We sell marking lasers, and customers want to mark rings, tubes and cups all the way round. We need a tilting rotary axis with a self-centring chuck that stands on the laser's table. Only the beam touches the work.

1. Work: up to 5 kg, 90 mm in diameter and 100 mm long. Grip it on outside diameters of 2 to 40 mm and in bores of 32 to 80 mm. The grip must hold once the key is out.
2. On a 90 mm piece, the smallest commanded step is 0.05 mm or less. A mark all round meets its start within 0.1 mm, turning either way.
3. A centred 5 kg piece reaches 60 rpm in 0.1 s. With power on, a 50 N push at the rim of a 90 mm piece must not make the axis lose its place.
4. A ground 20 mm bar runs true within 0.15 mm at the jaws.
5. The head sets anywhere from upright to level with an ordinary hand tool. It must not slip while the user tightens the chuck with 30 N m.
6. The table has threaded holes on a 25 mm grid, M6 on new machines and M5 on old ones. The foot may cover 150 x 220 mm of table. The head may swing out beyond it, up to 270 mm high at any tilt, jaws open, without work.
7. Mass: 11 kg at most, as one person lifts it on and off.
8. The laser's own two-phase step driver feeds it: 24 V, 4 A a phase, 64 microsteps to a full step. The lead unplugs at the unit, and tilting must not wear the wiring inside.
9. Customers' own plain-back 100 mm chucks must fit: recess 72 x 3.5 mm, three M8 screws from the front on an 84 mm circle.
10. Indoors, 15 to 35 °C, with fine marking dust.
11. 400 a year, at a works cost of 650 euros or less. The maker is a workholding shop and makes its own chucks. It has no gear-cutting machine, and there is no budget for patterns or moulds.

# The design

**What loads a machine that cuts nothing**

The beam puts no force on the work, so the loads come from weight, from starting and from the user's hands. To start, chuck and back plate (about 3.5 kg, 100 mm across) and a 5 kg piece of 90 mm have ½ x 3.5 x 0.05² + ½ x 5 x 0.045² = 0.0094 kg m². Reaching 60 rpm in 0.1 s is 63 rad/s², so 0.6 N m. The push at the rim asks more: 50 N x 45 mm = 2.25 N m of holding torque.

The hardest load is the chuck key. When the key's axis lies along the tilt axis, its 30 N m tries to swing the head. A level head adds about 9 N m from the work, whose centre can lie 188 mm out, and some 2 N m of its own. I design the tilt clamp for 42 N m.

**Turning without play**

A worm gear would multiply a small motor's torque. But 0.1 mm on a 45 mm radius is 0.13 degrees, and a worm that keeps its play below that does not fit in 650 euros. Direct drive has no play to begin with. With 200 full steps and 64 microsteps a turn has 12,800 steps, or 283 / 12,800 = 0.022 mm on a 90 mm piece. The step needs no gearing.

A push during the start asks 2.25 + 0.6 = 2.85 N m. If 4 A is the driver's peak, microstepping leaves a motor its rated torque divided by √2, so the rating must pass 4 N m.

For the motor I compare two frames. A 57 mm motor about 76 mm long holds some 1.9 N m, which is too little. Even one with 3 N m is about 110 mm long. Its tail would swing at a radius of 139 mm, the tilt axis would rise to about 141 mm, and the open jaws would pass 283 mm above the table. The limit is 270. An 86 mm motor (NEMA 34) gives 3 N m in 60 mm, but the 2.1 N m left of that would not even stand the push. At 80 mm it is rated 4.5 N m and keeps 3.2. Its rear corners swing at 114 mm, so the axis sits 116 mm above the table.

The chuck could sit straight on the motor's shaft. Then the key's 30 N m would land on motor bearings less than 60 mm apart, over 500 N each, and the motor's own bearing play would show at the jaws. I give the spindle its own pair of 7005 angular contact bearings, back to back, with load centres 39 mm apart. Key and weight make 38 N m there, roughly 1 kN on a bearing that stands about 8 kN. The spacer between the inner rings is 0.02 mm shorter than the land between the outer ones. The locknut closes that gap, and the pair runs without play under an estimated 450 N. A double-disc coupling rated 9 N m joins spindle and motor, so the motor's shaft carries little but torque.

The bearings sit in a steel sleeve. Over 40 K an aluminium seat of 47 mm would grow 0.02 mm more than the bearing and let it go loose. The sleeve's collar lies in a pocket of the housing under a flush top plate. A ring on the sleeve reaches up into the back plate with 0.5 mm gaps. Filled with grease, it keeps marking dust off the upper bearing's seal.

Price settles the spindle. With the chuck's flange in one piece it would need 100 mm bar, 68 mm long: 4.2 kg of steel. A spindle from 50 mm bar and a separate disc take about 1.8 kg, and the top plate can go on before the disc does. The back plate carries a 72 mm spigot, 3 mm high, and three M8 threads on 84 mm, so customers' chucks fit.

**Swinging and holding the head**

A single arm beside the head would save a bracket. Its slit clamp would hold the 48 mm trunnion with one M6 screw. If 6 kN of pull is left once the bore has sprung shut, the levers double it, and at a friction of 0.1 the clamp holds 2 x 0.1 x 2.06 x 6 kN x 24 mm = 59 N m. Against 42 N m that is too thin for greased faces. Two brackets hold 119 N m and carry the head at both ends, so I take two.

The trunnions turn in the bracket bores with 0.035 mm of play when slack, and 0.9 mm collars keep the housing off the brackets. The base is hollowed to a radius of 116.5 mm for the motor's tail. Its four open slots sit 75 mm apart and take screws 175 mm apart the other way, both on the table's grid.

The receptacle sits in the end of the front trunnion and turns with it. The motor's leads go up the stator, through a grommet and into a blind chamber in that trunnion. Motor, leads and receptacle tilt together, so no inner wire flexes. The chamber also holds a service loop that lets the receptacle come out 35 mm for soldering.

**The chuck**

A key turns one of three bevel pinions. Eight teeth drive thirty on a scroll, whose spiral moves the jaws 6 mm a turn. At the innermost radius of 20 mm the spiral climbs 6 / (2π x 20), or 2.7 degrees. Friction above 0.05 holds the grip, and no lock is needed. The jaws travel 22 mm. Their inner faces grip 1.5 to 45 mm, and the two outer steps cover bores of 28 to 103 mm.

With no gear-cutting machine, the bevel teeth are straight and milled, the pinions' on five axes. The scroll is 42CrMo4, nitrided, because a quench would warp the spiral. Pinions and jaws are case-hardened 16MnCr5 and ground where they run. Chuck body and back cover come from continuously cast iron bar.

**Made from plate and bar**

At 400 a year and without patterns, base, brackets, housing and top plate are milled from 6061-T6 and anodised. The trunnions are turned from the same alloy. Spindle, sleeve and back plate are turned from C45 and ground, each with its seats in one holding. This asks for round pocket corners, a relief behind the spindle's thread and a bracket slit that is cut last. Motor, bearings, locknut, coupling, receptacle, oiler, grommets and screws are bought.

**Putting it together**

The chuck is built on its own: scroll, pinions, their pins and cover, then the jaws wound in as 1, 2, 3. The front trunnion is screwed on from inside the housing, with the key reaching through holes in the rear wall; the rear one goes on from outside. Bearings, spacer and sleeve go on the spindle at the bench, and this cartridge drops into the housing. Top plate, back plate, coupling and motor follow. The coupling's screws are tightened through two holes in the housing's side, which are then plugged. The leads are drawn through and soldered, and the receptacle is pushed home. Brackets, base and chuck come last.

**Check against the brief**

1. Grip range: met, 1.5 to 45 mm outside and 28 to 103 mm in bores. It holds without the key by the lead angle. Holding 5 kg with the head level: not shown. The first outer step is only 6.5 mm high, so the grip there has to be worked out and tested.
2. Step: met, 0.022 mm. Closing of the mark: to be tested.
3. Start: 0.6 N m against an estimated 3 N m when running, which is 3.2 less about 0.2 lost in iron and bearings; to be tested. Push: met at standstill, 2.25 against 4.5 / √2 = 3.2 N m with 4 A as the driver's peak. During the start it asks 2.85 against those 3 N m, which is close; to be tested up to 60 rpm. If it loses steps, a stronger motor is needed.
4. Running true: to be tested. The jaw noses are ground last, as a set in their own chuck.
5. Tilt: met, 114 degrees with the jaws open. Setting the loaded head: not met, as it falls once both clamps are slack. Against a brake, lifting it will take over 11 + 11 = 22 N m; to be tested by hand. Clamp: about 119 against 42 N m by estimate; to be tested.
6. Table: met, slots for M5 and M6, base 128 x 194 mm. Height: met, 259 mm at the highest point of the swing with jaws open.
7. Mass: about 10 kg without the tilt's brake, for which 1 kg is left; to be checked with it.
8. Driver and lead: met, 4 A a phase, the lead unplugs at the front trunnion, and no inner lead flexes.
9. Other chucks: met, with a 71.98 mm spigot, 3 mm high, and three M8 threads 9.5 mm deep.
10. Dust: to be tested. Bearings are sealed, but the jaw slots are open and need brushing out. Temperature: not shown. The windings give off up to 24 W, and how warm that makes the head in a room at 35 °C must be calculated, for the bearings' preload and for the user's hands.
11. Cost: not costed; every piece and working hour must be priced against the 650 euros before release. Direct drive without encoder or spindle brake, the small spindle bar and the lack of patterns serve it; the 80 mm motor and the tilt's brake add to it.

Some weak spots stay open. With power off only friction and the motor's slight detent hold the spindle, so off-centre work can swing down. The buyer has yet to say whether such work will be marked; if so, the spindle needs a brake. With power on such work pulls the rotor behind its command: 1 N m costs about 0.25 to 0.4 degrees, or 0.2 to 0.3 mm on a 90 mm piece. Above roughly 37 mm outside diameter, a jaw may have only one whole tooth in the scroll, and its strength under the full 30 N m is still to be calculated. Opened too far, the jaws come out, so the chuck needs a mark where their 22 mm of travel ends. The tilt has no scale, and only the chuck striking the base ends it; past 114 degrees open jaws can strike first. With both clamps slack, a level head and its work fall with up to 9 + 2 = 11 N m and can crush a hand against the table. Before release, the tilt needs a friction brake, tested to hold more than that by itself, and the head will be stiffer to set. Its spring and lining have to be worked out, so that it holds even when greasy and a user can still move the head. The model doesn't have this brake. The motor's tail clears the table by only 2.3 mm, so the space beneath must stay clean. The housing's top pocket leaves walls of 1.35 mm on two sides; if they don't stand up to milling, the housing must become wider.

design.py (build123d, millimetres) builds the pieces and their assembly, and ends with product, the parts list, where each made piece names the folder of its shop programs. Its other words: bodies: what moves as one, the first standing still; joins: how the copies of a body hold; joints: a tree, each at 0 in the pose drawn; after: joints that move first; holds_by: the pair that keeps a setting, or hand, or load; stops: copies that meet at the end of a range; couples: gears, screws, belts and cables; order: each copy with the way it comes from, and how far; show: about six seconds of the product at work; stands: false if it is held, hung or bolted down; mounted: what a wall, door or bench holds; comes_out: pulls right out; along: threaded on before the wire is fixed; carries: the load of its use; yearly: how many are made in a year; spec: the ratings, loads, sizes and flows of such a product; harnesses: wires and cables with their ends, holds and runs, cut to length. Part 1 of 2:

FILE: design.py
"""Tilting rotary axis for a marking laser: a stepper motor turns a three-jaw scroll chuck, and both swing between two clamp brackets.

Nothing touches the work but the beam, so the drive is direct and without backlash: 12,800 microsteps a turn, ramped by the outside driver.
"""
from math import acos, atan, cos, degrees, hypot, pi, radians, sin, sqrt, tan

from build123d import *


# Screws: head diameter, key, pitch, clearance hole, counterbore
HEAD = {4: 7, 5: 8.5, 6: 10, 8: 13}
KEY = {4: 3, 5: 4, 6: 5, 8: 6}
PITCH = {2: 0.4, 3: 0.5, 4: 0.7, 5: 0.8, 6: 1, 8: 1.25}
CLEAR = {2: 2.4, 3: 3.4, 4: 4.5, 5: 5.5, 6: 6.6, 8: 9}
COUNTERBORE = {4: 8, 5: 9.5, 6: 11, 8: 14}
EDGE = 0.5  # the usual chamfer

# Base
AXIS_Z = 116
BASE_W, BASE_L, BASE_T, BASE_R = 128, 194, 12, 5
BASE_X = -7  # its middle lies toward the side where the chuck comes down
SLOT_W, SLOT_DEPTH, SLOT_PITCH, SLOT_CHAMFER = 7, 16, 75, 1  # for M5 and M6 table screws and their washers
SCOOP_R, SCOOP_L, SCOOP_FILLET = 116.5, 106, 6
OPENING_W, OPENING_L, OPENING_R = 48, 108, 7  # under the motor
FOOT_SCREW_X, FOOT_SCREW_SEAT, FOOT_TAP = 40, 6.5, 17  # M6 from below

# Brackets
BRACKET_T, BRACKET_Y, HEAD_R = 20, 66, 46.5
TOE_H, TOE_R, LEG_X, LEG_ANGLE, ANKLE_R, WAIST_R = 19, 3, 55, 14, 5.5, 12
WINDOW_X, WINDOW_ARC, WINDOW_R = 34, 42.5, 6.5
SLIT, CLAMP_X, CLAMP_SEAT, CLAMP_POCKET = 1.5, -37.5, 7, 12
CLAMP_TAP = 15  # M6

# Housing and trunnions
HOUSING_W, HOUSING_L, HOUSING_TOP, HOUSING_BOTTOM = 95, 110, 42, -26
PLATE_W, PLATE_T, PLATE_R, PLATE_CIRCLE = 92, 10, 10, 100
ROOM_W, ROOM_R, ROOM_H = 56, 10, 46  # round the coupling
PLATE_SEAT, PLATE_NIP = 6.2, 0.3  # the plate bears on the sleeve's collar, just clear of the housing
PLATE_PLAY, PLATE_RECESS, PLATE_TAP = 0.3, 86.5, 14
MOTOR_TAP, PILOT_DEPTH, PILOT_PLAY = 15, 3.5, 0.02  # NEMA 34 mount, whose H7 recess centres the motor
TRUNNION_D, TRUNNION_PLAY = 48, 0.06  # as turned; hard anodising takes up 0.025
COLLAR_D, COLLAR_T = 51, 0.9  # keeps the housing off the brackets
SPIGOT_D, FRONT_SPIGOT, REAR_SPIGOT, TRUNNION_CIRCLE = 22, 27, 4, 34
FRONT_TAP, REAR_TAP, REAR_SEAT = 15, 12, 5.5  # M5: the front trunnion is screwed on from inside, the rear one from outside
WIRE_BORE, WIRE_DEPTH = 14, 42  # blind, so that the leads stay out of the coupling's room
MOUTH_L, FUNNEL_L, CHAMBER_D = 8, 3, 18  # the bore's mouth centres the receptacle; behind it, it widens for the leads' service loop
WIRE_HOLE, CROSS_HOLE, WIRE_Y = 8, 10, -48.5  # wider in the trunnion than in the housing, so that no step catches the leads
GROMMET_BORE, GROMMET_D, GROMMET_L, GROMMET_LIP, GROMMET_LIP_T = 4.5, 8.3, 6, 10.5, 1.5  # squeezed by a sixth between hole and leads
ACCESS_D, PLUG_BORE = 8, 5  # key holes to the coupling's screws, shut by blind grommets
SOCKET_FLANGE, SOCKET_T, SOCKET_HOLES, SOCKET_D, SOCKET_BORE, SOCKET_L, SOCKET_PINS = 21, 2, 15, 15, 13.4, 9, 6.5
SOCKET_TAP, SOCKET_BACK, SOCKET_TAIL = 5, 4, 8
CUP_D, CUP_BORE, CUP_DEPTH = 2, 1.3, 3  # solder cups for AWG20
SHRINK_L, SHRINK_WALL, SHRINK_TIGHT = 8, 0.4, 0.04  # heat-shrink tube over each cup and the end of its lead
TILT = [-126, 122]  # the chuck comes down on the base either way; open jaws can strike from 114

# Motor, NEMA 34
MOTOR_W, MOTOR_HOLES, MOTOR_PILOT, MOTOR_SHAFT, MOTOR_SHAFT_L = 86, 69.6, 73, 14, 32
MOTOR_FLANGE, MOTOR_FRONT, MOTOR_STATOR, MOTOR_NOTCH = 7, 14, 53, 29
MOTOR_REAR = 13  # a stock 80 mm motor, whose corners swing clear of the table
BUSH_W, BUSH_H, BUSH_PROUD = 14, 6, 1  # the motor's own rubber outlet, in its rear cap
BUSH_DEPTH, LEAD_D, LEAD_PITCH = 4, 1.75, 2.2

# Wiring: the motor's own leads, in black polyester braid; all of it tilts with the head, so nothing flexes
LEADS = [("A+", "black"), ("A-", "green"), ("B+", "red"), ("B-", "blue")]  # to pins 1 to 4
LEAD_SIZE, PHASE_AMPS = "AWG20", 4
BUSH_RUN, TIE_RUN = 28, 49  # from the motor to the tie and on to the grommet: no slack beside the front bracket
LOOP_RUN, PIN_RUN = 57, 16  # on to the braid's end and to each cup: the receptacle draws out 35 for soldering
LOOP_Y, LOOP_R = -40, 6.5  # the bend in which this slack lies in the trunnion's chamber
TIE_Z, TIE_PAD, TIE_PAD_T, TIE_PAD_R = -46.5, 12.5, 1, 1  # a tie mount on the stator; its height counts from the motor's face
BRIDGE_W, BRIDGE_L, BRIDGE_H, TIE_SLOT_W, TIE_SLOT_H = 4, 6, 3.2, 3, 1.2  # for a 2.5 cable tie

# Spindle; heights count from the motor's face
COUPLING_D, COUPLING_L, COUPLING_HUB, COUPLING_Z, COUPLING_SCREW, COUPLING_SEAT = 44, 34, 12.5, 2.5, 16, 6
COUPLING_PACK = 2.5
BEARING_BORE, BEARING_D, BEARING_W, BEARING_SHOULDER, BEARING_LAND = 25, 47, 12, 31, 42  # 7005
SHAFT_SEAT, HOUSING_SEAT = BEARING_BORE + 0.005, BEARING_D - 0.005  # k5 and K6
LAND_L, PRELOAD = 10, 0.02  # back to back, the bearings' load centres lie 39 apart; the shorter spacer preloads them with 450 N
NUT_D, NUT_H, NUT_PITCH = 38, 7, 1.5  # KM5
SPACER_BORE, UNDERCUT_D, UNDERCUT_W = 25.2, 22.7, 2
TAIL_D, TAIL_BORE, TAIL_DEPTH = 22, 16, 10  # the motor's shaft ends free in this bore
DISC_D, DISC_T, REGISTER_D, REGISTER_H = 48, 5.5, 20, 5  # the spindle's head, which carries the back plate
DISC_CIRCLE, DISC_SCREWS, DISC_SEAT = 38, 6, 4.2  # M4
DAM_W, DAM_GAP = 5, 0.5  # a ring on the sleeve that reaches up into the back plate: a greased labyrinth
NECK_D, NECK_H, NECK_GAP = 80, 10.5, 1
SLEEVE_COLLAR, SLEEVE_COLLAR_T, SLEEVE_PILOT = 86, 3, 55
FLANGE_T = 9.5
SPIGOT_H, SPIGOT_PLAY = 3, 0.02
HOUSING_H = HOUSING_TOP - HOUSING_BOTTOM
NECK_Z = HOUSING_H + NECK_H
FLANGE_Z = NECK_Z + NECK_GAP
CHUCK_Z = FLANGE_Z + FLANGE_T
DISC_Z = FLANGE_Z + DISC_T
BEARING_Z = NECK_Z - 2 * BEARING_W - LAND_L
SPACER_L = LAND_L - PRELOAD
NUT_Z = BEARING_Z + PRELOAD
UNDERCUT_Z = BEARING_Z - EDGE
DAM_BORE = DISC_D + 2 * DAM_GAP
DAM_D = DAM_BORE + 2 * DAM_W
SLEEVE_Z = HOUSING_H - PLATE_T
TAIL_Z = COUPLING_Z + COUPLING_L - COUPLING_HUB

# Chuck; heights count from its back, and the first jaw lies along x
CHUCK_D, CHUCK_H, CHUCK_CHAMFER, CHUCK_TURN = 100, 55, 1.5, -2
CHUCK_BORE, RECESS_D, RECESS_H = 22, 72, 3.5  # plain chuck 100
MOUNT_CIRCLE, MOUNT_ANGLE, MOUNT_SEAT = 84, 30, 9  # plain chuck 100: three M8
GUIDE_W, GUIDE_FLOOR, RIB_GAP, RIB_BOTTOM, RIB_TOP, GUIDE_PLAY = 15, 35.5, 9.5, 42, 50.5, 0.05
OILER_D, OILER_X, OILER_BALL = 6, -21.5, 2.5
OILER_L, OILER_TIGHT, OIL_WAY = 6, 0.02, 2.5  # the way leads down to the scroll
CAVITY_D, CAVITY_TOP, HUB_D, HUB_Z, HUB_PLAY = 70, 38.5, 40, 7.5, 0.05
COVER_T, COVER_RING, COVER_NOTCH, COVER_CIRCLE, COVER_TAP = 3.5, 47, 10, 31, 8
COVER_SINK, COVER_PLAY, NOTCH_Z = 6.72, 0.15, 15
PINION_Z, PINION_D, PINION_END, PINION_CHAMFER, PINION_ANGLE = 20.5, 25, 50, 2, 60
KEY_SQUARE, KEY_MOUTH = 9, 14
KEY_DEPTH, KEY_PILOT, KEY_PILOT_DEPTH = 9, 9.3, 10.5
NOSE_D, NOSE_X, RELIEF_D, RELIEF_W, PINION_PLAY = 8, 14, 15, 2, 0.05
PIN_M, PIN_D, PIN_X, PIN_L, PIN_THREAD, PIN_RELIEF = 6, 4.8, 42.5, 23, 11, 1.5
PIN_HEAD, PIN_HEAD_H, PIN_SLOT, PIN_SLOT_DEPTH, PIN_COUNTERBORE, PIN_SEAT = 8, 2.5, 1, 1.2, 8.5, 3
PIN_HOLE, PIN_HOLE_DEPTH, PIN_TAP, PIN_GROOVE, PIN_ROOT, PINION_BORE_END = 5, 30, 13, 4.9, 19.6, 30
MODULE, PINION_TEETH, SCROLL_TEETH, PRESSURE_ANGLE = 2.25, 8, 30, 20  # straight bevel gears
ADDENDUM, SHIFT, THICKEN = 0.85, 0.45, 0.2  # in modules; the pinion gains what the scroll loses
BACKLASH, FLANK_DEPTH = 0.12, 2.1
TEETH_IN, TEETH_OUT, TIP_D, GAP_ENDS = 24.5, 35.5, 24, (0.68, 1.09)
SCROLL_D, SCROLL_SEAT, SCROLL_PLAY = 69.6, 30, 0.05
LEAD, LAND, SPIRAL_START, SPIRAL_ARCS = 6, 3, 20, 14  # the land ends while it is still 2.8 thick
SCROLL_TURN = 120  # where the scroll stands when the jaws are shut
JAW_STEPS = [(14, 75), (29.5, 68.5), (43.5, 61)]  # radius and top of each step, jaws shut
JAW_NOSE, JAW_WEB, SERRATION_W, SERRATION_DEPTH, SERRATION_DROPS = 0.75, 8, 1.5, 0.6, (3, 6)
NOSE_GROOVES = (58, 63.5, 69)  # across the gripping face
JAW_TOOTH, TOOTH_CONVEX, TOOTH_CONCAVE, TOOTH_H = 2.75, 19, 36, 2.8
# Jaws and slots are stamped 1 to 3, counter-clockwise on the face
JAW_TRAVEL = 22  # grips 1.5 to 45, always with a whole tooth on the full land; further on, the jaws come out

THIRDS = (0, 120, 240)
ON_Z = (Align.CENTER, Align.CENTER, Align.MIN)
UNDER_Z = (Align.CENTER, Align.CENTER, Align.MAX)
UPWARD = (Align.CENTER, Align.MIN)
FLIP = Rot(180, 0, 0)
PINION_PLACES = [Rot(0, 0, a + PINION_ANGLE) * Location((0, 0, PINION_Z), (0, 90, 0)) * Rot(0, 0, 180 / PINION_TEETH) for a in THIRDS]
PIN_PLACES = [Rot(0, 0, a + PINION_ANGLE) * Pos(PIN_X, PINION_D / 2) for a in THIRDS]
TRUNNION_L = BRACKET_Y + BRACKET_T / 2 - HOUSING_L / 2
SOLE = BASE_T - AXIS_Z
FOOT_SCREWS = [(x, y) for y in (-BRACKET_Y, BRACKET_Y) for x in (-FOOT_SCREW_X, FOOT_SCREW_X)]
ACCESS_Z = [COUPLING_Z + COUPLING_HUB / 2, TAIL_Z + COUPLING_HUB / 2]
BUSH_Y, BUSH_Z = -MOTOR_W / 2 - BUSH_PROUD, -MOTOR_FRONT - MOTOR_STATOR - BUSH_H / 2
BUSH_FACE = Plane((0, BUSH_Y, BUSH_Z), x_dir=(1, 0, 0), z_dir=(0, -1, 0))
PINION_CONE = atan(PINION_TEETH / SCROLL_TEETH)
PINION_GEAR, SCROLL_GEAR = (PINION_TEETH, PINION_CONE, 1), (SCROLL_TEETH, pi / 2 - PINION_CONE, -1)
CONE_LENGTH = MODULE / 2 * hypot(PINION_TEETH, SCROLL_TEETH)
PINION_TIP = tan(PINION_CONE + atan((ADDENDUM + SHIFT) * MODULE / CONE_LENGTH))  # slopes of the two tip cones
SCROLL_TIP = tan(PINION_CONE - atan((ADDENDUM - SHIFT) * MODULE / CONE_LENGTH))
SCROLL_TOP = CAVITY_TOP - SCROLL_PLAY
JAW_W = GUIDE_W - GUIDE_PLAY
JAW_SOLE = CAVITY_TOP + 0.2
TOOTH_Y = LEAD / 2 / pi  # the spiral's centres of curvature lie this far beside a jaw's middle


def polar(r, angle, centre=(0, 0)):
    return centre[0] + r * cos(radians(angle)), centre[1] + r * sin(radians(angle))


def ring(circle, n, start=0):
    return [polar(circle / 2, start + 360 * k / n) for k in range(n)]


def square(pitch):
    return ring(pitch * sqrt(2), 4, 45)


def turned(profile):
    """A solid of revolution about z, from its (radius, z) corners."""
    with BuildPart() as part:
        with BuildSketch(Plane.XZ):
            Polygon(*profile, align=None)
        revolve(axis=Axis.Z)
    return part.part


def drilled(d, depth):
    """A blind hole down from z = 0, ending in the point of its drill."""
    return turned([(0, 0), (d / 2, 0), (d / 2, -depth), (0, -depth - 0.3 * d)])


def tap_drill(d, depth):
    """Size and full depth of the drill for a blind thread."""
    return round(d - PITCH[d], 1), depth + 3 * PITCH[d]


def tapped(d, depth):
    return turned([(0, 0), (d / 2, 0), (d / 2, -depth), (0, -depth)]) + drilled(*tap_drill(d, depth))


def base_outline():
    with BuildSketch() as outline:
        with Locations((BASE_X, 0)):
            RectangleRounded(BASE_W, BASE_L, BASE_R)
            with GridLocations(SLOT_PITCH, BASE_L, 2, 2):
                SlotOverall(2 * SLOT_DEPTH, SLOT_W, rotation=90, mode=Mode.SUBTRACT)
        chamfer([v for v in outline.vertices() if abs(v.Y) > BASE_L / 2 - 1 and abs(v.X - BASE_X) < SLOT_PITCH / 2 + SLOT_W], SLOT_CHAMFER)
    return outline.sketch


def make_base():
    with BuildPart() as base:
        extrude(base_outline(), BASE_T)
        chamfer(base.faces().sort_by(Axis.Z)[-1].edges(), EDGE)
        with BuildSketch(Plane.YZ):
            with Locations((0, AXIS_Z - SCOOP_R)):
                RectangleRounded(SCOOP_L, 3 * BASE_T, SCOOP_FILLET, align=(Align.CENTER, Align.MIN))
        revolve(axis=Axis((0, 0, AXIS_Z), (0, 1, 0)), mode=Mode.SUBTRACT)
        with BuildSketch():
            RectangleRounded(OPENING_W, OPENING_L, OPENING_R)
        extrude(amount=BASE_T, mode=Mode.SUBTRACT)
        with Locations(FLIP), Locations(*FOOT_SCREWS):
            CounterBoreHole(CLEAR[6] / 2, COUNTERBORE[6] / 2, FOOT_SCREW_SEAT)
    return base.part


def bracket_outline():
    """About the tilt axis, y up: a round head on two spread legs, one of which ends in a toe."""
    left, right, toe, slope = BASE_X - BASE_W / 2, BASE_X + BASE_W / 2, SOLE + TOE_H, tan(radians(LEG_ANGLE))
    with BuildSketch() as outline:
        Polygon((left, SOLE), (right, SOLE), (right, toe + (LEG_X - right) / slope), (LEG_X + toe * slope, 0),
                (-LEG_X - toe * slope, 0), (-LEG_X, toe), (left, toe), align=None)
        Circle(HEAD_R)
        corners = outline.vertices()
        fillet([v for v in corners if -HEAD_R < v.Y < -1], WAIST_R)
        fillet(outline.vertices().sort_by_distance((-LEG_X, toe))[0], ANKLE_R)
        fillet(outline.vertices().sort_by_distance((left, toe))[0], TOE_R)
    return outline.sketch


def bracket_window():
    sill, slope = SOLE + TOE_H, tan(radians(LEG_ANGLE))
    with BuildSketch() as window:
        Polygon((-WINDOW_X, sill), (WINDOW_X, sill), (WINDOW_X + sill * slope, 0), (-WINDOW_X - sill * slope, 0), align=None)
        Circle(WINDOW_ARC, mode=Mode.SUBTRACT)
        fillet(window.vertices(), WINDOW_R)
    return window.sketch


def make_bracket():
    down = Plane((0, 0, 0), x_dir=(1, 0, 0), z_dir=(0, 1, 0))
    with BuildPart() as bracket:
        with BuildSketch():
            add(bracket_outline())
            add(bracket_window(), mode=Mode.SUBTRACT)
            Circle(TRUNNION_D / 2, mode=Mode.SUBTRACT)
        extrude(amount=BRACKET_T / 2, both=True)
        chamfer(bracket.faces().filter_by(Plane.XY).edges(), EDGE)
        Box(HEAD_R + 1, SLIT, BRACKET_T, align=(Align.MAX, Align.CENTER, Align.CENTER), mode=Mode.SUBTRACT)
        with BuildSketch(down.offset(CLAMP_SEAT)):
            with Locations((CLAMP_X - CLAMP_POCKET, 0)):
                SlotCenterToCenter(2 * CLAMP_POCKET, CLAMP_POCKET)
        extrude(amount=HEAD_R, mode=Mode.SUBTRACT)
        with Locations(down), Locations((CLAMP_X, 0)):
            Cylinder(CLEAR[6] / 2, CLAMP_SEAT, align=ON_Z, mode=Mode.SUBTRACT)
            add(tapped(6, CLAMP_TAP), mode=Mode.SUBTRACT)
        with Locations(*[Location((x, SOLE, 0), (90, 0, 0)) for x in (-FOOT_SCREW_X, FOOT_SCREW_X)]):
            add(tapped(6, FOOT_TAP), mode=Mode.SUBTRACT)
    return bracket.part


def make_housing():
    """z = 0 is the motor's face."""
    with BuildPart() as housing:
        Box(HOUSING_W, HOUSING_L, HOUSING_H, align=ON_Z)
        chamfer(housing.edges(), EDGE)
        with BuildSketch():
            RectangleRounded(ROOM_W, ROOM_W, ROOM_R)
        extrude(amount=ROOM_H, mode=Mode.SUBTRACT)
        with BuildSketch(Plane.XY.offset(SLEEVE_Z)):
            RectangleRounded(PLATE_W + PLATE_PLAY, PLATE_W + PLATE_PLAY, PLATE_R)
        extrude(amount=PLATE_T, mode=Mode.SUBTRACT)
        Hole(SLEEVE_PILOT / 2)
        with Locations((0, 0, SLEEVE_Z)), Locations(*ring(PLATE_CIRCLE, 4, 45)):
            add(tapped(6, PLATE_TAP), mode=Mode.SUBTRACT)
        with Locations(FLIP):  # NEMA 34 mount
            Cylinder((MOTOR_PILOT + PILOT_PLAY) / 2, PILOT_DEPTH, align=UNDER_Z, mode=Mode.SUBTRACT)
            with Locations(*square(MOTOR_HOLES)):
                add(tapped(6, MOTOR_TAP), mode=Mode.SUBTRACT)
        with Locations(Location((0, 0, -HOUSING_BOTTOM), (90, 0, 0))):
            Cylinder(SPIGOT_D / 2, HOUSING_L, mode=Mode.SUBTRACT)
            with Locations(*ring(TRUNNION_CIRCLE, 4, 45)):  # for the front trunnion's screws, and in the rear wall for their key
                Cylinder(CLEAR[5] / 2, HOUSING_L, mode=Mode.SUBTRACT)
        with Locations(Location((0, HOUSING_L / 2, -HOUSING_BOTTOM), (-90, 0, 0))), Locations(*ring(TRUNNION_CIRCLE, 4)):
            add(tapped(5, REAR_TAP), mode=Mode.SUBTRACT)
        with Locations((0, WIRE_Y)):
            Cylinder(WIRE_HOLE / 2, -HOUSING_BOTTOM, align=ON_Z, mode=Mode.SUBTRACT)
        with BuildSketch(Plane.YZ):
            with Locations(*[(COUPLING_SCREW, z) for z in ACCESS_Z]):
                Circle(ACCESS_D / 2)
        extrude(amount=HOUSING_W, mode=Mode.SUBTRACT)
    return housing.part


def trunnion_profile(spigot):
    """z = 0 lies on the housing."""
    r, s = (TRUNNION_D - TRUNNION_PLAY) / 2, (SPIGOT_D - SPIGOT_PLAY) / 2
    return [(s - EDGE, -spigot), (s, EDGE - spigot), (s, 0), (COLLAR_D / 2, 0), (COLLAR_D / 2, COLLAR_T), (r, COLLAR_T),
            (r, TRUNNION_L - EDGE), (r - EDGE, TRUNNION_L)]


def make_rear_trunnion():
    with BuildPart() as trunnion:
        add(turned([(0, -REAR_SPIGOT), *trunnion_profile(REAR_SPIGOT), (0, TRUNNION_L)]))
        with Locations((0, 0, TRUNNION_L)), Locations(*ring(TRUNNION_CIRCLE, 4)):
            CounterBoreHole(CLEAR[5] / 2, COUNTERBORE[5] / 2, REAR_SEAT)
    return trunnion.part


def chamber_profile():
    """Inward from the mouth of the front trunnion's bore."""
    top, floor = TRUNNION_L - MOUTH_L, TRUNNION_L - WIRE_DEPTH
    return [(WIRE_BORE / 2, top), (CHAMBER_D / 2, top - FUNNEL_L), (CHAMBER_D / 2, floor), (WIRE_BORE / 2, floor)]


def make_front_trunnion():
    with BuildPart() as trunnion:
        add(turned([(0, -FRONT_SPIGOT), *trunnion_profile(FRONT_SPIGOT), (0, TRUNNION_L)]))
        with Locations((0, 0, TRUNNION_L)):
            add(drilled(WIRE_BORE, WIRE_DEPTH), mode=Mode.SUBTRACT)
        add(turned(chamber_profile()), mode=Mode.SUBTRACT)
        with Locations(Location((0, 0, -HOUSING_L / 2 - WIRE_Y), (90, 0, 0))):
            Cylinder(CROSS_HOLE / 2, SPIGOT_D, align=ON_Z, mode=Mode.SUBTRACT)
        with Locations(FLIP), Locations(*ring(TRUNNION_CIRCLE, 4, 45)):
            add(tapped(5, FRONT_TAP), mode=Mode.SUBTRACT)
        with Locations((0, 0, TRUNNION_L)), Locations(*square(SOCKET_HOLES)):
            add(tapped(2, SOCKET_TAP), mode=Mode.SUBTRACT)
    return trunnion.part


def make_top_plate():
    with BuildPart() as plate:
        with BuildSketch():
            RectangleRounded(PLATE_W, PLATE_W, PLATE_R)
            Circle((NECK_D + PLATE_PLAY) / 2, mode=Mode.SUBTRACT)
        extrude(amount=PLATE_T - PLATE_NIP)
        chamfer(plate.faces().sort_by(Axis.Z)[-1].edges(), EDGE)
        Cylinder(PLATE_RECESS / 2, SLEEVE_COLLAR_T - PLATE_NIP, align=ON_Z, mode=Mode.SUBTRACT)
        with Locations((0, 0, PLATE_T - PLATE_NIP)), Locations(*ring(PLATE_CIRCLE, 4, 45)):
            CounterBoreHole(CLEAR[6] / 2, COUNTERBORE[6] / 2, PLATE_SEAT)
    return plate.part


def sleeve_profile():
    """The outside, upward; z = 0 lies on the floor of the housing's top pocket."""
    low, neck, top, pilot = BEARING_Z - SLEEVE_Z, NECK_Z - SLEEVE_Z, DISC_Z - DAM_GAP - SLEEVE_Z, (SLEEVE_PILOT - SPIGOT_PLAY) / 2
    return [(pilot - EDGE, low), (pilot, low + EDGE), (pilot, 0), (SLEEVE_COLLAR / 2, 0), (SLEEVE_COLLAR / 2, SLEEVE_COLLAR_T),
            (NECK_D / 2, SLEEVE_COLLAR_T), (NECK_D / 2, neck - EDGE), (NECK_D / 2 - EDGE, neck), (DAM_D / 2, neck), (DAM_D / 2, top)]


def make_bearing_sleeve():
    profile = sleeve_profile()
    low, neck, top = profile[0][1], profile[-2][1], profile[-1][1]
    with BuildPart() as sleeve:
        add(turned([(BEARING_LAND / 2, low), *profile, (DAM_BORE / 2, top), (DAM_BORE / 2, neck), (BEARING_LAND / 2, neck)]))
        with Locations((0, 0, low), (0, 0, neck - BEARING_W)):
            Cylinder(HOUSING_SEAT / 2, BEARING_W, align=ON_Z, mode=Mode.SUBTRACT)
    return sleeve.part


def make_spacer():
    with BuildPart() as spacer:
        Cylinder(BEARING_SHOULDER / 2, SPACER_L, align=ON_Z)
        Hole(SPACER_BORE / 2)
    return spacer.part


def spindle_profile():
    """The outside, upward; z = 0 is the motor's face."""
    tail, crest, seat, rim, pilot = TAIL_D / 2, BEARING_BORE / 2, SHAFT_SEAT / 2, DISC_D / 2, (REGISTER_D - SPIGOT_PLAY) / 2
    thread, lead_in, top = BEARING_Z - NUT_H - EDGE, UNDERCUT_Z + UNDERCUT_W, DISC_Z + REGISTER_H
    return [(tail - EDGE, TAIL_Z), (tail, TAIL_Z + EDGE), (tail, thread), (crest - 1, thread), (crest, thread + 1), (crest, UNDERCUT_Z),
            (UNDERCUT_D / 2, UNDERCUT_Z), (UNDERCUT_D / 2, lead_in), (seat - 0.3, lead_in), (seat, lead_in + EDGE),
            (seat, NECK_Z), (BEARING_SHOULDER / 2, NECK_Z), (BEARING_SHOULDER / 2, FLANGE_Z), (rim, FLANGE_Z),
            (rim, DISC_Z), (pilot, DISC_Z), (pilot, top - EDGE), (pilot - EDGE, top)]


def make_spindle():
    with BuildPart() as spindle:
        add(turned([(0, TAIL_Z), *spindle_profile(), (0, DISC_Z + REGISTER_H)]))
        with Locations(Pos(0, 0, TAIL_Z) * FLIP):
            add(drilled(TAIL_BORE, TAIL_DEPTH), mode=Mode.SUBTRACT)
        with Locations((0, 0, DISC_Z)), Locations(*ring(DISC_CIRCLE, DISC_SCREWS)):
            Hole(2)  # tapped M4
    return spindle.part


def back_plate_profile():
    """The outside, upward; z = 0 is the motor's face. It takes a plain chuck 100."""
    rim, spigot, top = CHUCK_D / 2, (RECESS_D - SPIGOT_PLAY) / 2, CHUCK_Z + SPIGOT_H
    return [(rim - EDGE, FLANGE_Z), (rim, FLANGE_Z + EDGE), (rim, CHUCK_Z - EDGE), (rim - EDGE, CHUCK_Z),
            (spigot, CHUCK_Z), (spigot, top - EDGE), (spigot - EDGE, top)]


def make_back_plate():
    bore, recess, top = REGISTER_D / 2, DAM_D / 2 + DAM_GAP, CHUCK_Z + SPIGOT_H
    with BuildPart() as plate:
        add(turned([(bore, DISC_Z), (recess, DISC_Z), (recess, FLANGE_Z), *back_plate_profile(), (bore, top)]))
        with Locations((0, 0, top)), Locations(*ring(DISC_CIRCLE, DISC_SCREWS)):
            CounterBoreHole(CLEAR[4] / 2, COUNTERBORE[4] / 2, DISC_SEAT)
        with Locations((0, 0, CHUCK_Z)), Locations(*ring(MOUNT_CIRCLE, 3, MOUNT_ANGLE)):
            Hole(4)  # tapped M8, as the chuck is screwed on from the front
    return plate.part


def make_chuck_body():
    r, hub = CHUCK_D / 2, (HUB_D - HUB_PLAY) / 2
    with BuildPart() as body:
        add(turned([(CHUCK_BORE / 2, HUB_Z), (hub, HUB_Z), (hub, CAVITY_TOP), (CAVITY_D / 2, CAVITY_TOP), (CAVITY_D / 2, RECESS_H),
                    (RECESS_D / 2, RECESS_H), (RECESS_D / 2, 0), (r - EDGE, 0), (r, EDGE), (r, CHUCK_H - CHUCK_CHAMFER),
                    (r - CHUCK_CHAMFER, CHUCK_H), (CHUCK_BORE / 2, CHUCK_H)]))
        for angle in THIRDS:
            with BuildSketch(Plane.YZ.rotated((0, 0, angle))):
                with Locations((0, GUIDE_FLOOR)):
                    Rectangle(GUIDE_W, CHUCK_H, align=UPWARD)
                with Locations((0, RIB_BOTTOM)):
                    Rectangle(GUIDE_W, RIB_TOP - RIB_BOTTOM, align=UPWARD, mode=Mode.SUBTRACT)
                    Rectangle(RIB_GAP, RIB_TOP - RIB_BOTTOM, align=UPWARD)
            extrude(amount=r, mode=Mode.SUBTRACT)
        with Locations(*[place * FLIP for place in PIN_PLACES]):
            add(drilled(PIN_HOLE, PIN_HOLE_DEPTH), mode=Mode.SUBTRACT)
            CounterBoreHole(PIN_M / 2, PIN_COUNTERBORE / 2, PIN_SEAT, PIN_TAP)
        for place in PINION_PLACES:
            with Locations(place):
                Cylinder(NOSE_D / 2, r, align=ON_Z, mode=Mode.SUBTRACT)
                with Locations((0, 0, PINION_BORE_END)):
                    Cylinder(PINION_D / 2, r, align=ON_Z, mode=Mode.SUBTRACT)
        with Locations((0, 0, CHUCK_H)), Locations(*ring(MOUNT_CIRCLE, 3, MOUNT_ANGLE)):
            CounterBoreHole(CLEAR[8] / 2, COUNTERBORE[8] / 2, MOUNT_SEAT)
        with Locations(*[Pos(*at, HUB_Z) * FLIP for at in ring(COVER_CIRCLE, 3)]):
            add(tapped(3, COVER_TAP), mode=Mode.SUBTRACT)
        with Locations((OILER_X, 0, CHUCK_H)):
            CounterBoreHole(OIL_WAY / 2, OILER_D / 2, OILER_L + 1, CHUCK_H - CAVITY_TOP)
    return body.part


def cover_profile():
    """Its ring reaches up between the pinions and holds the scroll."""
    low, top, hub, rim = HUB_Z - COVER_T, SCROLL_SEAT - COVER_PLAY, HUB_D / 2 + 0.15, CAVITY_D / 2 - 0.15
    return [(CHUCK_BORE / 2, low), (rim, low), (rim, HUB_Z), (COVER_RING / 2, HUB_Z), (COVER_RING / 2, top),
            (hub, top), (hub, HUB_Z), (CHUCK_BORE / 2, HUB_Z)]


def make_back_cover():
    with BuildPart() as cover:
        add(turned(cover_profile()))
        with Locations((0, 0, NOTCH_Z)), PolarLocations(HUB_D / 2, 3, PINION_ANGLE):
            Box(COVER_NOTCH, COVER_NOTCH, SCROLL_SEAT, align=ON_Z, mode=Mode.SUBTRACT)
        with Locations(*[Pos(*at, HUB_Z - COVER_T) * FLIP for at in ring(COVER_CIRCLE, 3)]):
            CounterSinkHole(CLEAR[3] / 2, COVER_SINK / 2, COVER_T, 90)
    return cover.part


def gap_section(teeth, cone, sign):
    """A gap of a bevel gear on its back cone, x outward from the pitch point: involute flanks and a round root."""
    pitch_r, pressure = MODULE * teeth / 2 / cos(cone), radians(PRESSURE_ANGLE)
    base_r = pitch_r * cos(pressure)
    half = (MODULE * (pi / 2 - sign * (2 * SHIFT * tan(pressure) + THICKEN)) + BACKLASH) / (2 * pitch_r) - tan(pressure) + pressure

    def flank(r):
        roll = acos(base_r / r)
        angle = half + tan(roll) - roll
        return Vector(r * cos(angle) - pitch_r, r * sin(angle))

    low, high = max(base_r, pitch_r - FLANK_DEPTH), pitch_r + (ADDENDUM + sign * SHIFT + 0.1) * MODULE
    side = [flank(low), flank((2 * low + high) / 3), flank(high)]
    with BuildSketch() as section:
        with BuildLine():
            arc = ThreePointArc(*side)
            Line(side[2], (side[2].X + MODULE, 0))
            mirror(about=Plane.XZ)
            TangentArc(side[0], (side[0].X, -side[0].Y), tangent=-(arc % 0))
        make_face()
    return section.face()


def tooth_gap(teeth, cone, sign):
    """One gap of a straight bevel gear about z, whose apex is the origin."""
    section = gap_section(teeth, cone, sign)
    with BuildPart() as gap:
        loft([Rot(0, degrees(cone), 0) * Pos(0, 0, f * CONE_LENGTH) * section.scale(f) for f in GAP_ENDS], ruled=True)
    return gap.part


def pinion_profile():
    """The outside, from the nose; z counts from the chuck's axis."""
    r, nose, journal = (PINION_D - PINION_PLAY) / 2, (NOSE_D - PINION_PLAY) / 2, TEETH_OUT + RELIEF_W
    return [(nose - EDGE, NOSE_X), (nose, NOSE_X + EDGE), (nose, TEETH_IN - 1), (nose + EDGE, TEETH_IN), (TEETH_IN * PINION_TIP, TEETH_IN),
            (TIP_D / 2, TIP_D / 2 / PINION_TIP), (TIP_D / 2, journal), (r, journal), (r, PINION_END - PINION_CHAMFER), (r - PINION_CHAMFER, PINION_END)]


def pinion_grooves():
    """Start, width and root diameter of the cutter's run-out and of the pin's groove."""
    return [(TEETH_OUT, RELIEF_W, RELIEF_D), (PIN_X - PIN_GROOVE / 2, PIN_GROOVE, PIN_ROOT)]


def make_pinion():
    with BuildPart() as pinion:
        add(turned([(0, NOSE_X), *pinion_profile(), (0, PINION_END)]))
        with PolarLocations(0, PINION_TEETH):
            add(tooth_gap(*PINION_GEAR), mode=Mode.SUBTRACT)
        for z, width, root in pinion_grooves():
            with Locations((0, 0, z)):
                Cylinder(PINION_D / 2, width, align=ON_Z, mode=Mode.SUBTRACT)
                Cylinder(root / 2, width, align=ON_Z)
        with Locations((0, 0, PINION_END)):
            add(drilled(KEY_PILOT, KEY_PILOT_DEPTH), mode=Mode.SUBTRACT)
            CounterSinkHole(KEY_PILOT / 2, KEY_MOUTH / 2, KEY_DEPTH, 120)
            Box(KEY_SQUARE, KEY_SQUARE, KEY_DEPTH, align=UNDER_Z, mode=Mode.SUBTRACT)
    return pinion.part


def pin_profile():
    """From the slotted end."""
    return [(0, 0), (PIN_HEAD / 2, 0), (PIN_HEAD / 2, PIN_HEAD_H), (PIN_M / 2, PIN_HEAD_H), (PIN_M / 2, PIN_THREAD - EDGE),
            (PIN_D / 2, PIN_THREAD), (PIN_D / 2, PIN_L - EDGE), (PIN_D / 2 - EDGE, PIN_L)]


def make_pinion_pin():
    with BuildPart() as pin:
        add(turned([*pin_profile(), (0, PIN_L)]))
        with Locations((0, 0, PIN_HEAD_H)):
            add(make_ring(PIN_D - 0.2, PIN_HEAD, PIN_RELIEF), mode=Mode.SUBTRACT)
        Box(2 * PIN_HEAD, PIN_SLOT, PIN_SLOT_DEPTH, align=ON_Z, mode=Mode.SUBTRACT)
    return pin.part


def spiral(offset, first=0, last=SPIRAL_ARCS):
    """Start, middle and end of each arc, offset from the middle of the land: sixths of a turn about the corners of a hexagon."""
    side = LEAD / 6
    return [[polar(SPIRAL_START + offset + side * k, 60 * k + a, polar(side, 60 * k + 120)) for a in (0, 30, 60)]
            for k in range(first, last)]


def scroll_profile():
    """The toothed side, outward; z counts from the chuck's back."""
    r, bore = SCROLL_D / 2, HUB_D / 2
    return [(bore, SCROLL_SEAT), (TEETH_IN, SCROLL_SEAT), (TEETH_IN, PINION_Z + TEETH_IN * SCROLL_TIP), (r, PINION_Z + r * SCROLL_TIP)]


def make_scroll():
    r, bore = SCROLL_D / 2, HUB_D / 2
    with BuildPart() as scroll:
        add(turned([*scroll_profile(), (r, GUIDE_FLOOR), (bore, GUIDE_FLOOR)]))
        with Locations((0, 0, PINION_Z)), PolarLocations(0, SCROLL_TEETH):
            add(tooth_gap(*SCROLL_GEAR), mode=Mode.SUBTRACT)
        with BuildSketch(Plane.XY.offset(GUIDE_FLOOR)):
            inner, outer = spiral(-LAND / 2), spiral(LAND / 2)
            with BuildLine():
                for arc in inner + outer:
                    ThreePointArc(*arc)
                Line(inner[0][0], outer[0][0])
                Line(inner[-1][2], outer[-1][2])
            make_face()
            Circle(r, mode=Mode.INTERSECT)
            Circle(bore, mode=Mode.SUBTRACT)
        extrude(amount=SCROLL_TOP - GUIDE_FLOOR)
    return scroll.part


def jaw_teeth(number):
    """The middle of each tooth. They begin at 2.5, 4.5 and 6.5, so the jaws meet centrally when they are fed in as 1, 2, 3."""
    first = (SPIRAL_START - LEAD / 12 + LEAD / 2 - LEAD * SCROLL_TURN / 360) % LEAD + (number - 1) * LEAD / 3
    return [x for k in range(8) if (x := first + k * LEAD) < JAW_STEPS[-1][0] - JAW_TOOTH / 2]


def serrations():
    """Radius of the step, and height of each groove's lower edge."""
    return [(r, top - drop) for r, top in JAW_STEPS[:2] for drop in SERRATION_DROPS]


def jaw_outline(stock=0):
    """Seen from the front; the noses of three jaws meet at 120 degrees."""
    nose, side, end = JAW_NOSE - stock, JAW_W / 2 + stock, JAW_STEPS[-1][0]
    half = [(nose, nose * tan(pi / 3)), (side / tan(pi / 3), side), (end, side)]
    with BuildSketch() as outline:
        Polygon(*[(x, -y) for x, y in half], *half[::-1], align=None)
    return outline.sketch


def jaw_tooth():
    """Curved more than the spiral's innermost turn outside, and less than its outermost turn inside."""
    with BuildSketch() as tooth:
        Rectangle(2 * LEAD, GUIDE_W + 1)
        with Locations((JAW_TOOTH / 2 - TOOTH_CONVEX, TOOTH_Y)):
            Circle(TOOTH_CONVEX, mode=Mode.INTERSECT)
        with Locations((-JAW_TOOTH / 2 - TOOTH_CONCAVE, TOOTH_Y)):
            Circle(TOOTH_CONCAVE, mode=Mode.SUBTRACT)
    return tooth.sketch


def make_jaw(number):
    """In the chuck's coordinates, shut."""
    end, top = JAW_STEPS[-1][0], JAW_STEPS[0][1]
    with BuildPart() as jaw:
        with BuildSketch(Plane.XY.offset(JAW_SOLE)):
            add(jaw_outline())
        extrude(amount=top - JAW_SOLE)
        for (r, _), (_, tread) in zip(JAW_STEPS, JAW_STEPS[1:]):
            with BuildSketch(Plane.XY.offset(tread)):
                Circle(2 * end)
                Circle(r, mode=Mode.SUBTRACT)
            extrude(amount=top, mode=Mode.SUBTRACT)
        for r, tread in JAW_STEPS:  # sides and front of each tread
            chamfer([e for e in jaw.edges().filter_by_position(Axis.Z, tread, tread) if e.bounding_box().max.X > r - 3], EDGE)
        for r, z in serrations():
            with BuildSketch(Plane.XY.offset(z)):
                Circle(r + 1)
                Circle(r - SERRATION_DEPTH, mode=Mode.SUBTRACT)
            extrude(amount=SERRATION_W, mode=Mode.SUBTRACT)
        with Locations(*[(JAW_NOSE, 0, z) for z in NOSE_GROOVES]):
            Box(2 * SERRATION_DEPTH, JAW_W, SERRATION_W, align=ON_Z, mode=Mode.SUBTRACT)
        with Locations(*[(end / 2, y * (JAW_WEB + JAW_W) / 2, (RIB_BOTTOM + RIB_TOP) / 2) for y in (-1, 1)]):
            Box(end, JAW_W, RIB_TOP - RIB_BOTTOM + GUIDE_PLAY, mode=Mode.SUBTRACT)
        with BuildSketch(Plane.XY.offset(JAW_SOLE)):
            with Locations(*[(x, 0) for x in jaw_teeth(number)]):
                add(jaw_tooth())
            add(jaw_outline(), mode=Mode.INTERSECT)
        extrude(amount=-TOOTH_H)
    return jaw.part


def make_cap_screw(d, length):
    with BuildPart() as screw:
        add(turned([(0, -length), (d / 2 - 0.6, -length), (d / 2, 0.6 - length), (d / 2, 0), (HEAD[d] / 2, 0), (HEAD[d] / 2, 0.9 * d),
                    (HEAD[d] / 2 - 0.1 * d, d), (0, d)]))
        with BuildSketch(Plane.XY.offset(d)):
            RegularPolygon(KEY[d] / 2, 6, major_radius=False)
        extrude(amount=-0.55 * d, mode=Mode.SUBTRACT)
    return screw.part


def make_sunk_screw(d, length):
    with BuildPart() as screw:
        add(turned([(0, -length), (d / 2, -length), (d / 2, -0.62 * d), (1.12 * d, 0), (0, 0)]))
        with BuildSketch():
            RegularPolygon(d / 3, 6, major_radius=False)
        extrude(amount=-0.44 * d, mode=Mode.SUBTRACT)
    return screw.part


def make_ring(bore, d, width):
    return turned([(bore / 2, 0), (d / 2, 0), (d / 2, width), (bore / 2, width)])


def make_grommet(blind=False):
    """Its lip bears at z = 0."""
    bore, r, lip = (PLUG_BORE if blind else GROMMET_BORE) / 2, GROMMET_D / 2, GROMMET_LIP / 2
    end = [(bore, 0), (0, 0), (0, -GROMMET_LIP_T)] if blind else [(bore, -GROMMET_LIP_T)]
    return turned([*end, (lip, -GROMMET_LIP_T), (lip, 0), (r, 0), (r, GROMMET_L - 1), (r - EDGE, GROMMET_L), (bore, GROMMET_L)])


def make_tie_mount():
    """It is bonded on at z = 0; the tie passes under its bridge along x."""
    with BuildPart() as mount:
        with BuildSketch():
            RectangleRounded(TIE_PAD, TIE_PAD, TIE_PAD_R)
        extrude(amount=TIE_PAD_T)
        Box(BRIDGE_W, BRIDGE_L, BRIDGE_H, align=ON_Z)
        with Locations((0, 0, TIE_PAD_T)):
            Box(BRIDGE_W, TIE_SLOT_W, TIE_SLOT_H, align=ON_Z, mode=Mode.SUBTRACT)
    return mount.part


def make_oiler():
    """A brass cup that a sprung ball shuts; its top lies at z = 0."""
    with BuildPart() as oiler:
        Cylinder((OILER_D + OILER_TIGHT) / 2, OILER_L, align=UNDER_Z)
        Hole(OILER_BALL / 2 - 0.2, 1)
        Sphere(OILER_BALL / 2, align=UNDER_Z)
    return oiler.part


def make_locknut():
    """KM5; it bears at z = 0."""
    with BuildPart() as nut:
        add(turned([(BEARING_BORE / 2, -NUT_H), (NUT_D / 2, -NUT_H), (NUT_D / 2, -2), (16, 0), (BEARING_BORE / 2, 0)]))
        with PolarLocations(NUT_D / 2, 4):
            Box(4, 5, NUT_H, align=UNDER_Z, mode=Mode.SUBTRACT)
    return nut.part


def make_coupling():
    """Two slit clamp hubs, two steel disc packs and a ring between them; z = 0 is the motor's face."""
    with BuildPart() as coupling:
        with Locations((0, 0, COUPLING_Z)):
            add(make_ring(MOTOR_SHAFT, COUPLING_D, COUPLING_HUB))
        with Locations((0, 0, COUPLING_Z + COUPLING_HUB)):
            add(make_ring(TAIL_D + 2, COUPLING_D - 4, COUPLING_L - 2 * COUPLING_HUB))
        with Locations((0, 0, COUPLING_Z + COUPLING_HUB + COUPLING_PACK)):
            add(make_ring(TAIL_D + 2, COUPLING_D, COUPLING_L - 2 * (COUPLING_HUB + COUPLING_PACK)))
        with Locations((0, 0, TAIL_Z)):
            add(make_ring(TAIL_D, COUPLING_D, COUPLING_HUB))
        for z in ACCESS_Z:
            with Locations((0, COUPLING_D / 4, z)):
                Box(1.5, COUPLING_D / 2, COUPLING_HUB, mode=Mode.SUBTRACT)
            with Locations(Location((COUPLING_SEAT, COUPLING_SCREW, z), (0, 90, 0))):
                Cylinder(3.75, COUPLING_D, align=ON_Z, mode=Mode.SUBTRACT)
                Cylinder(2, COUPLING_D, align=UNDER_Z, mode=Mode.SUBTRACT)
    return coupling.part


def motor_section():
    with BuildSketch() as section:
        Rectangle(MOTOR_W, 2 * MOTOR_NOTCH)
        Rectangle(2 * MOTOR_NOTCH, MOTOR_W)
        fillet([v for v in section.vertices() if max(abs(v.X), abs(v.Y)) < MOTOR_NOTCH + 1], 6)
        fillet([v for v in section.vertices() if max(abs(v.X), abs(v.Y)) > MOTOR_W / 2 - 1], 3.5)
    return section.sketch


def make_motor_front():
    with BuildPart() as cap:
        with BuildSketch():
            RectangleRounded(MOTOR_W, MOTOR_W, 4)
            with Locations(*square(MOTOR_HOLES)):
                Circle(3.25, mode=Mode.SUBTRACT)
        extrude(amount=-MOTOR_FLANGE)
        extrude(motor_section(), -MOTOR_FRONT)
        Cylinder(MOTOR_PILOT / 2, 1.6, align=ON_Z)
        Hole(MOTOR_SHAFT / 2 + 0.03)
    return cap.part


def make_motor_stator():
    with BuildPart() as stator:
        with BuildSketch(Plane.XY.offset(-MOTOR_FRONT)):
            add(motor_section())
            with PolarLocations(MOTOR_W / 2, 4), Locations((0, -16), (0, 16)):
                Circle(0.7, mode=Mode.SUBTRACT)
            Circle(MOTOR_SHAFT / 2 + 0.03, mode=Mode.SUBTRACT)
        extrude(amount=-MOTOR_STATOR)
    return stator.part


def make_motor_bush():
    with BuildPart() as bush:
        with BuildSketch(BUSH_FACE):
            Rectangle(BUSH_W, BUSH_H)
            with GridLocations(LEAD_PITCH, 0, len(LEADS), 1):
                Circle(LEAD_D / 2, mode=Mode.SUBTRACT)
        extrude(amount=-BUSH_DEPTH)
    return bush.part


def make_motor_rear():
    with BuildPart() as cap:
        with BuildSketch(Plane.XY.offset(-MOTOR_FRONT - MOTOR_STATOR)):
            add(motor_section())
        extrude(amount=-MOTOR_REAR)
        chamfer(cap.faces().sort_by(Axis.Z)[0].edges(), 2)
        with BuildSketch(BUSH_FACE):
            Rectangle(BUSH_W, BUSH_H)
        extrude(amount=-BUSH_DEPTH, mode=Mode.SUBTRACT)
    return cap.part


def make_motor_shaft():
    low, r = -MOTOR_FRONT - MOTOR_STATOR, MOTOR_SHAFT / 2
    return turned([(0, low), (r, low), (r, MOTOR_SHAFT_L - EDGE), (r - EDGE, MOTOR_SHAFT_L), (0, MOTOR_SHAFT_L)])


def make_socket_shell():
    with BuildPart() as shell:
        with BuildSketch():
            RectangleRounded(SOCKET_FLANGE, SOCKET_FLANGE, 2.5)
        extrude(amount=SOCKET_T)
        Cylinder(SOCKET_D / 2, SOCKET_L, align=ON_Z)
        Hole(SOCKET_BORE / 2)
        with Locations((0, 0, SOCKET_T)), Locations(*square(SOCKET_HOLES)):
            CounterSinkHole(CLEAR[2] / 2, 2.24, SOCKET_T, 90)
        with Locations((0, 0, SOCKET_L)), PolarLocations(SOCKET_D / 2, 3, 90):  # polarising notches
            Box(3, 2, 1.5, align=UNDER_Z, mode=Mode.SUBTRACT)
    return shell.part


def make_socket_insert():
    with BuildPart() as insert:
        with BuildSketch():
            Circle(SOCKET_BORE / 2)
            with Locations(*ring(SOCKET_PINS, 4, 45)):
                Circle(0.75, mode=Mode.SUBTRACT)
        extrude(amount=SOCKET_BACK, both=True)
        with Locations((0, 0, SOCKET_BACK)):
            add(make_ring(SOCKET_BORE - 0.8, SOCKET_BORE, SOCKET_L - SOCKET_BACK - 1))
    return insert.part


def make_socket_pin():
    floor = CUP_DEPTH - SOCKET_TAIL
    return turned([(0, floor), (CUP_BORE / 2, floor), (CUP_BORE / 2, -SOCKET_TAIL), (CUP_D / 2, -SOCKET_TAIL), (CUP_D / 2, -SOCKET_BACK),
                   (0.75, -SOCKET_BACK), (0.75, SOCKET_L - 1.5), (0.3, SOCKET_L - 1), (0, SOCKET_L - 1)])

def make_shrink_tube():
    """As shrunk; z = 0 lies on the insert."""
    return make_ring(CUP_D - SHRINK_TIGHT, CUP_D + 2 * SHRINK_WALL, SHRINK_L)


if __name__ == "__main__":
    head = Pos(0, 0, AXIS_Z + HOUSING_BOTTOM)
    chuck = head * Location((0, 0, CHUCK_Z), (0, 0, CHUCK_TURN))
    front, rear = [Location((0, side * HOUSING_L / 2, AXIS_Z), (-90 * side, 0, 0)) for side in (-1, 1)]
    socket = front * Pos(0, 0, TRUNNION_L)
    spindle = head * Rot(0, 0, CHUCK_TURN)
    bracket, pinion, pin, contact, tube = make_bracket(), make_pinion(), make_pinion_pin(), make_socket_pin(), make_shrink_tube()
    inner_ring, outer_ring = make_ring(BEARING_BORE, 32, BEARING_W), make_ring(32.1, BEARING_D, BEARING_W)
    m6x20, m6x16, m5x40, m5x25, m8x55, m4x14 = [make_cap_screw(*s) for s in ((6, 20), (6, 16), (5, 40), (5, 25), (8, 55), (4, 14))]
    m4x8, m3x10, m2x6, plug = make_cap_screw(4, 8), make_sunk_screw(3, 10), make_sunk_screw(2, 6), make_grommet(blind=True)
    assembly = Compound(children=[
        Location((0, 0, 0)) * make_base(),  # Base-1
        *[Location((0, y, AXIS_Z), (90, 0, 0)) * bracket for y in (-BRACKET_Y, BRACKET_Y)],  # Bracket
        *[Pos(*at, FOOT_SCREW_SEAT) * FLIP * m6x20 for at in FOOT_SCREWS],  # Foot screw
        *[Pos(CLAMP_X, y, AXIS_Z + CLAMP_SEAT) * m6x20 for y in (-BRACKET_Y, BRACKET_Y)],  # Clamp screw
        head * make_housing(),  # Housing-1
        front * make_front_trunnion(),  # Front trunnion-1
        rear * make_rear_trunnion(),  # Rear trunnion-1
        *[front * Pos(*at, (ROOM_W - HOUSING_L) / 2) * FLIP * m5x40 for at in ring(TRUNNION_CIRCLE, 4, 45)],  # Front trunnion screw
        *[rear * Pos(*at, TRUNNION_L - REAR_SEAT) * m5x25 for at in ring(TRUNNION_CIRCLE, 4)],  # Rear trunnion screw
        head * Pos(0, WIRE_Y) * make_grommet(),  # Grommet-1
        *[head * Location((HOUSING_W / 2, COUPLING_SCREW, z), (0, -90, 0)) * plug for z in ACCESS_Z],  # Key hole plug
        head * Pos(0, 0, SLEEVE_Z) * make_bearing_sleeve(),  # Bearing sleeve-1
        head * Pos(0, 0, SLEEVE_Z + PLATE_NIP) * make_top_plate(),  # Top plate-1
        *[head * Pos(*at, HOUSING_H - PLATE_SEAT) * m6x16 for at in ring(PLATE_CIRCLE, 4, 45)],  # Top screw
        *[head * Pos(0, 0, z) * outer_ring for z in (BEARING_Z, NECK_Z - BEARING_W)],  # Outer ring
        *[head * Pos(0, 0, z) * inner_ring for z in (NUT_Z, NECK_Z - BEARING_W)],  # Inner ring
        head * Pos(0, 0, NUT_Z + BEARING_W) * make_spacer(),  # Spacer-1
        spindle * make_spindle(),  # Spindle-1
        spindle * make_back_plate(),  # Back plate-1
        *[spindle * Pos(*at, CHUCK_Z + SPIGOT_H - DISC_SEAT) * m4x8 for at in ring(DISC_CIRCLE, DISC_SCREWS)],  # Back plate screw
        head * Pos(0, 0, NUT_Z) * make_locknut(),  # Locknut-1
        head * make_coupling(),  # Coupling-1
        *[head * Location((COUPLING_SEAT, COUPLING_SCREW, z), (0, 90, 0)) * m4x14 for z in ACCESS_Z],  # Coupling screw
        head * make_motor_front(),  # Motor front-1
        head * make_motor_stator(),  # Motor stator-1
        head * make_motor_rear(),  # Motor rear-1
        head * make_motor_bush(),  # Motor bush-1
        head * make_motor_shaft(),  # Motor shaft-1
        *[head * Pos(*at, -MOTOR_FLANGE) * FLIP * m6x20 for at in square(MOTOR_HOLES)],  # Motor screw
        head * Location((0, -MOTOR_W / 2, TIE_Z), (90, 0, 0)) * make_tie_mount(),  # Tie mount-1
        socket * make_socket_shell(),  # Socket shell-1
        socket * make_socket_insert(),  # Socket insert-1
        *[socket * Pos(*at) * contact for at in ring(SOCKET_PINS, 4, 45)],  # Socket pin
        *[socket * Pos(*at, -SOCKET_BACK) * FLIP * tube for at in ring(SOCKET_PINS, 4, 45)],  # Shrink tube
        *[socket * Pos(*at, SOCKET_T) * m2x6 for at in square(SOCKET_HOLES)],  # Socket screw
        chuck * make_chuck_body(),  # Chuck body-1
        chuck * Pos(OILER_X, 0, CHUCK_H) * make_oiler(),  # Oiler-1
        chuck * Rot(0, 0, SCROLL_TURN) * make_scroll(),  # Scroll-1
        *[chuck * place * pinion for place in PINION_PLACES],  # Pinion
        *[chuck * place * Pos(0, 0, PIN_SEAT - PIN_HEAD_H) * pin for place in PIN_PLACES],  # Pinion pin
        chuck * make_back_cover(),  # Back cover-1
        *[chuck * Pos(*at, HUB_Z - COVER_T) * FLIP * m3x10 for at in ring(COVER_CIRCLE, 3)],  # Cover screw
        chuck * Rot(0, 0, THIRDS[0]) * make_jaw(1),  # First jaw-1
        chuck * Rot(0, 0, THIRDS[1]) * make_jaw(2),  # Second jaw-1
        chuck * Rot(0, 0, THIRDS[2]) * make_jaw(3),  # Third jaw-1
        *[chuck * Pos(*at, CHUCK_H - MOUNT_SEAT) * m8x55 for at in ring(MOUNT_CIRCLE, 3, MOUNT_ANGLE)],  # Chuck screw
    ])

ALUMINIUM, CASE_STEEL, FREE_STEEL = "aluminium 6061-T6", "case-hardening steel 16MnCr5", "free-cutting steel 11SMnPb30"
SHAFT_STEEL, ALLOY_STEEL, IRON = "steel C45", "alloy steel 42CrMo4", "cast iron"
MADE = {"Base": ALUMINIUM, "Bracket": ALUMINIUM, "Housing": ALUMINIUM, "Front trunnion": ALUMINIUM, "Rear trunnion": ALUMINIUM,
        "Top plate": ALUMINIUM, "Bearing sleeve": SHAFT_STEEL, "Spacer": FREE_STEEL, "Spindle": SHAFT_STEEL, "Back plate": SHAFT_STEEL,
        "Chuck body": IRON, "Back cover": IRON, "Scroll": ALLOY_STEEL, "Pinion": CASE_STEEL, "Pinion pin": FREE_STEEL,
        "First jaw": CASE_STEEL, "Second jaw": CASE_STEEL, "Third jaw": CASE_STEEL}
SCREWS = {"Foot screw": "ISO4762 M6x20", "Front trunnion screw": "ISO4762 M5x40", "Rear trunnion screw": "ISO4762 M5x25",
          "Top screw": "ISO4762 M6x16", "Motor screw": "ISO4762 M6x20", "Chuck screw": "ISO4762 M8x55",
          "Coupling screw": "ISO4762 M4x14", "Back plate screw": "ISO4762 M4x8", "Cover screw": "ISO10642 M3x10"}
MOTOR = "stepper motor NEMA 34 x 80, 1.8 deg, 4.5 N m, 4 A 3 V 24 W, 4 leads AWG20"
BEARING = "angular contact bearing 7005 AC 2RZ, 25 x 47 x 12, 25 deg, greased and sealed"
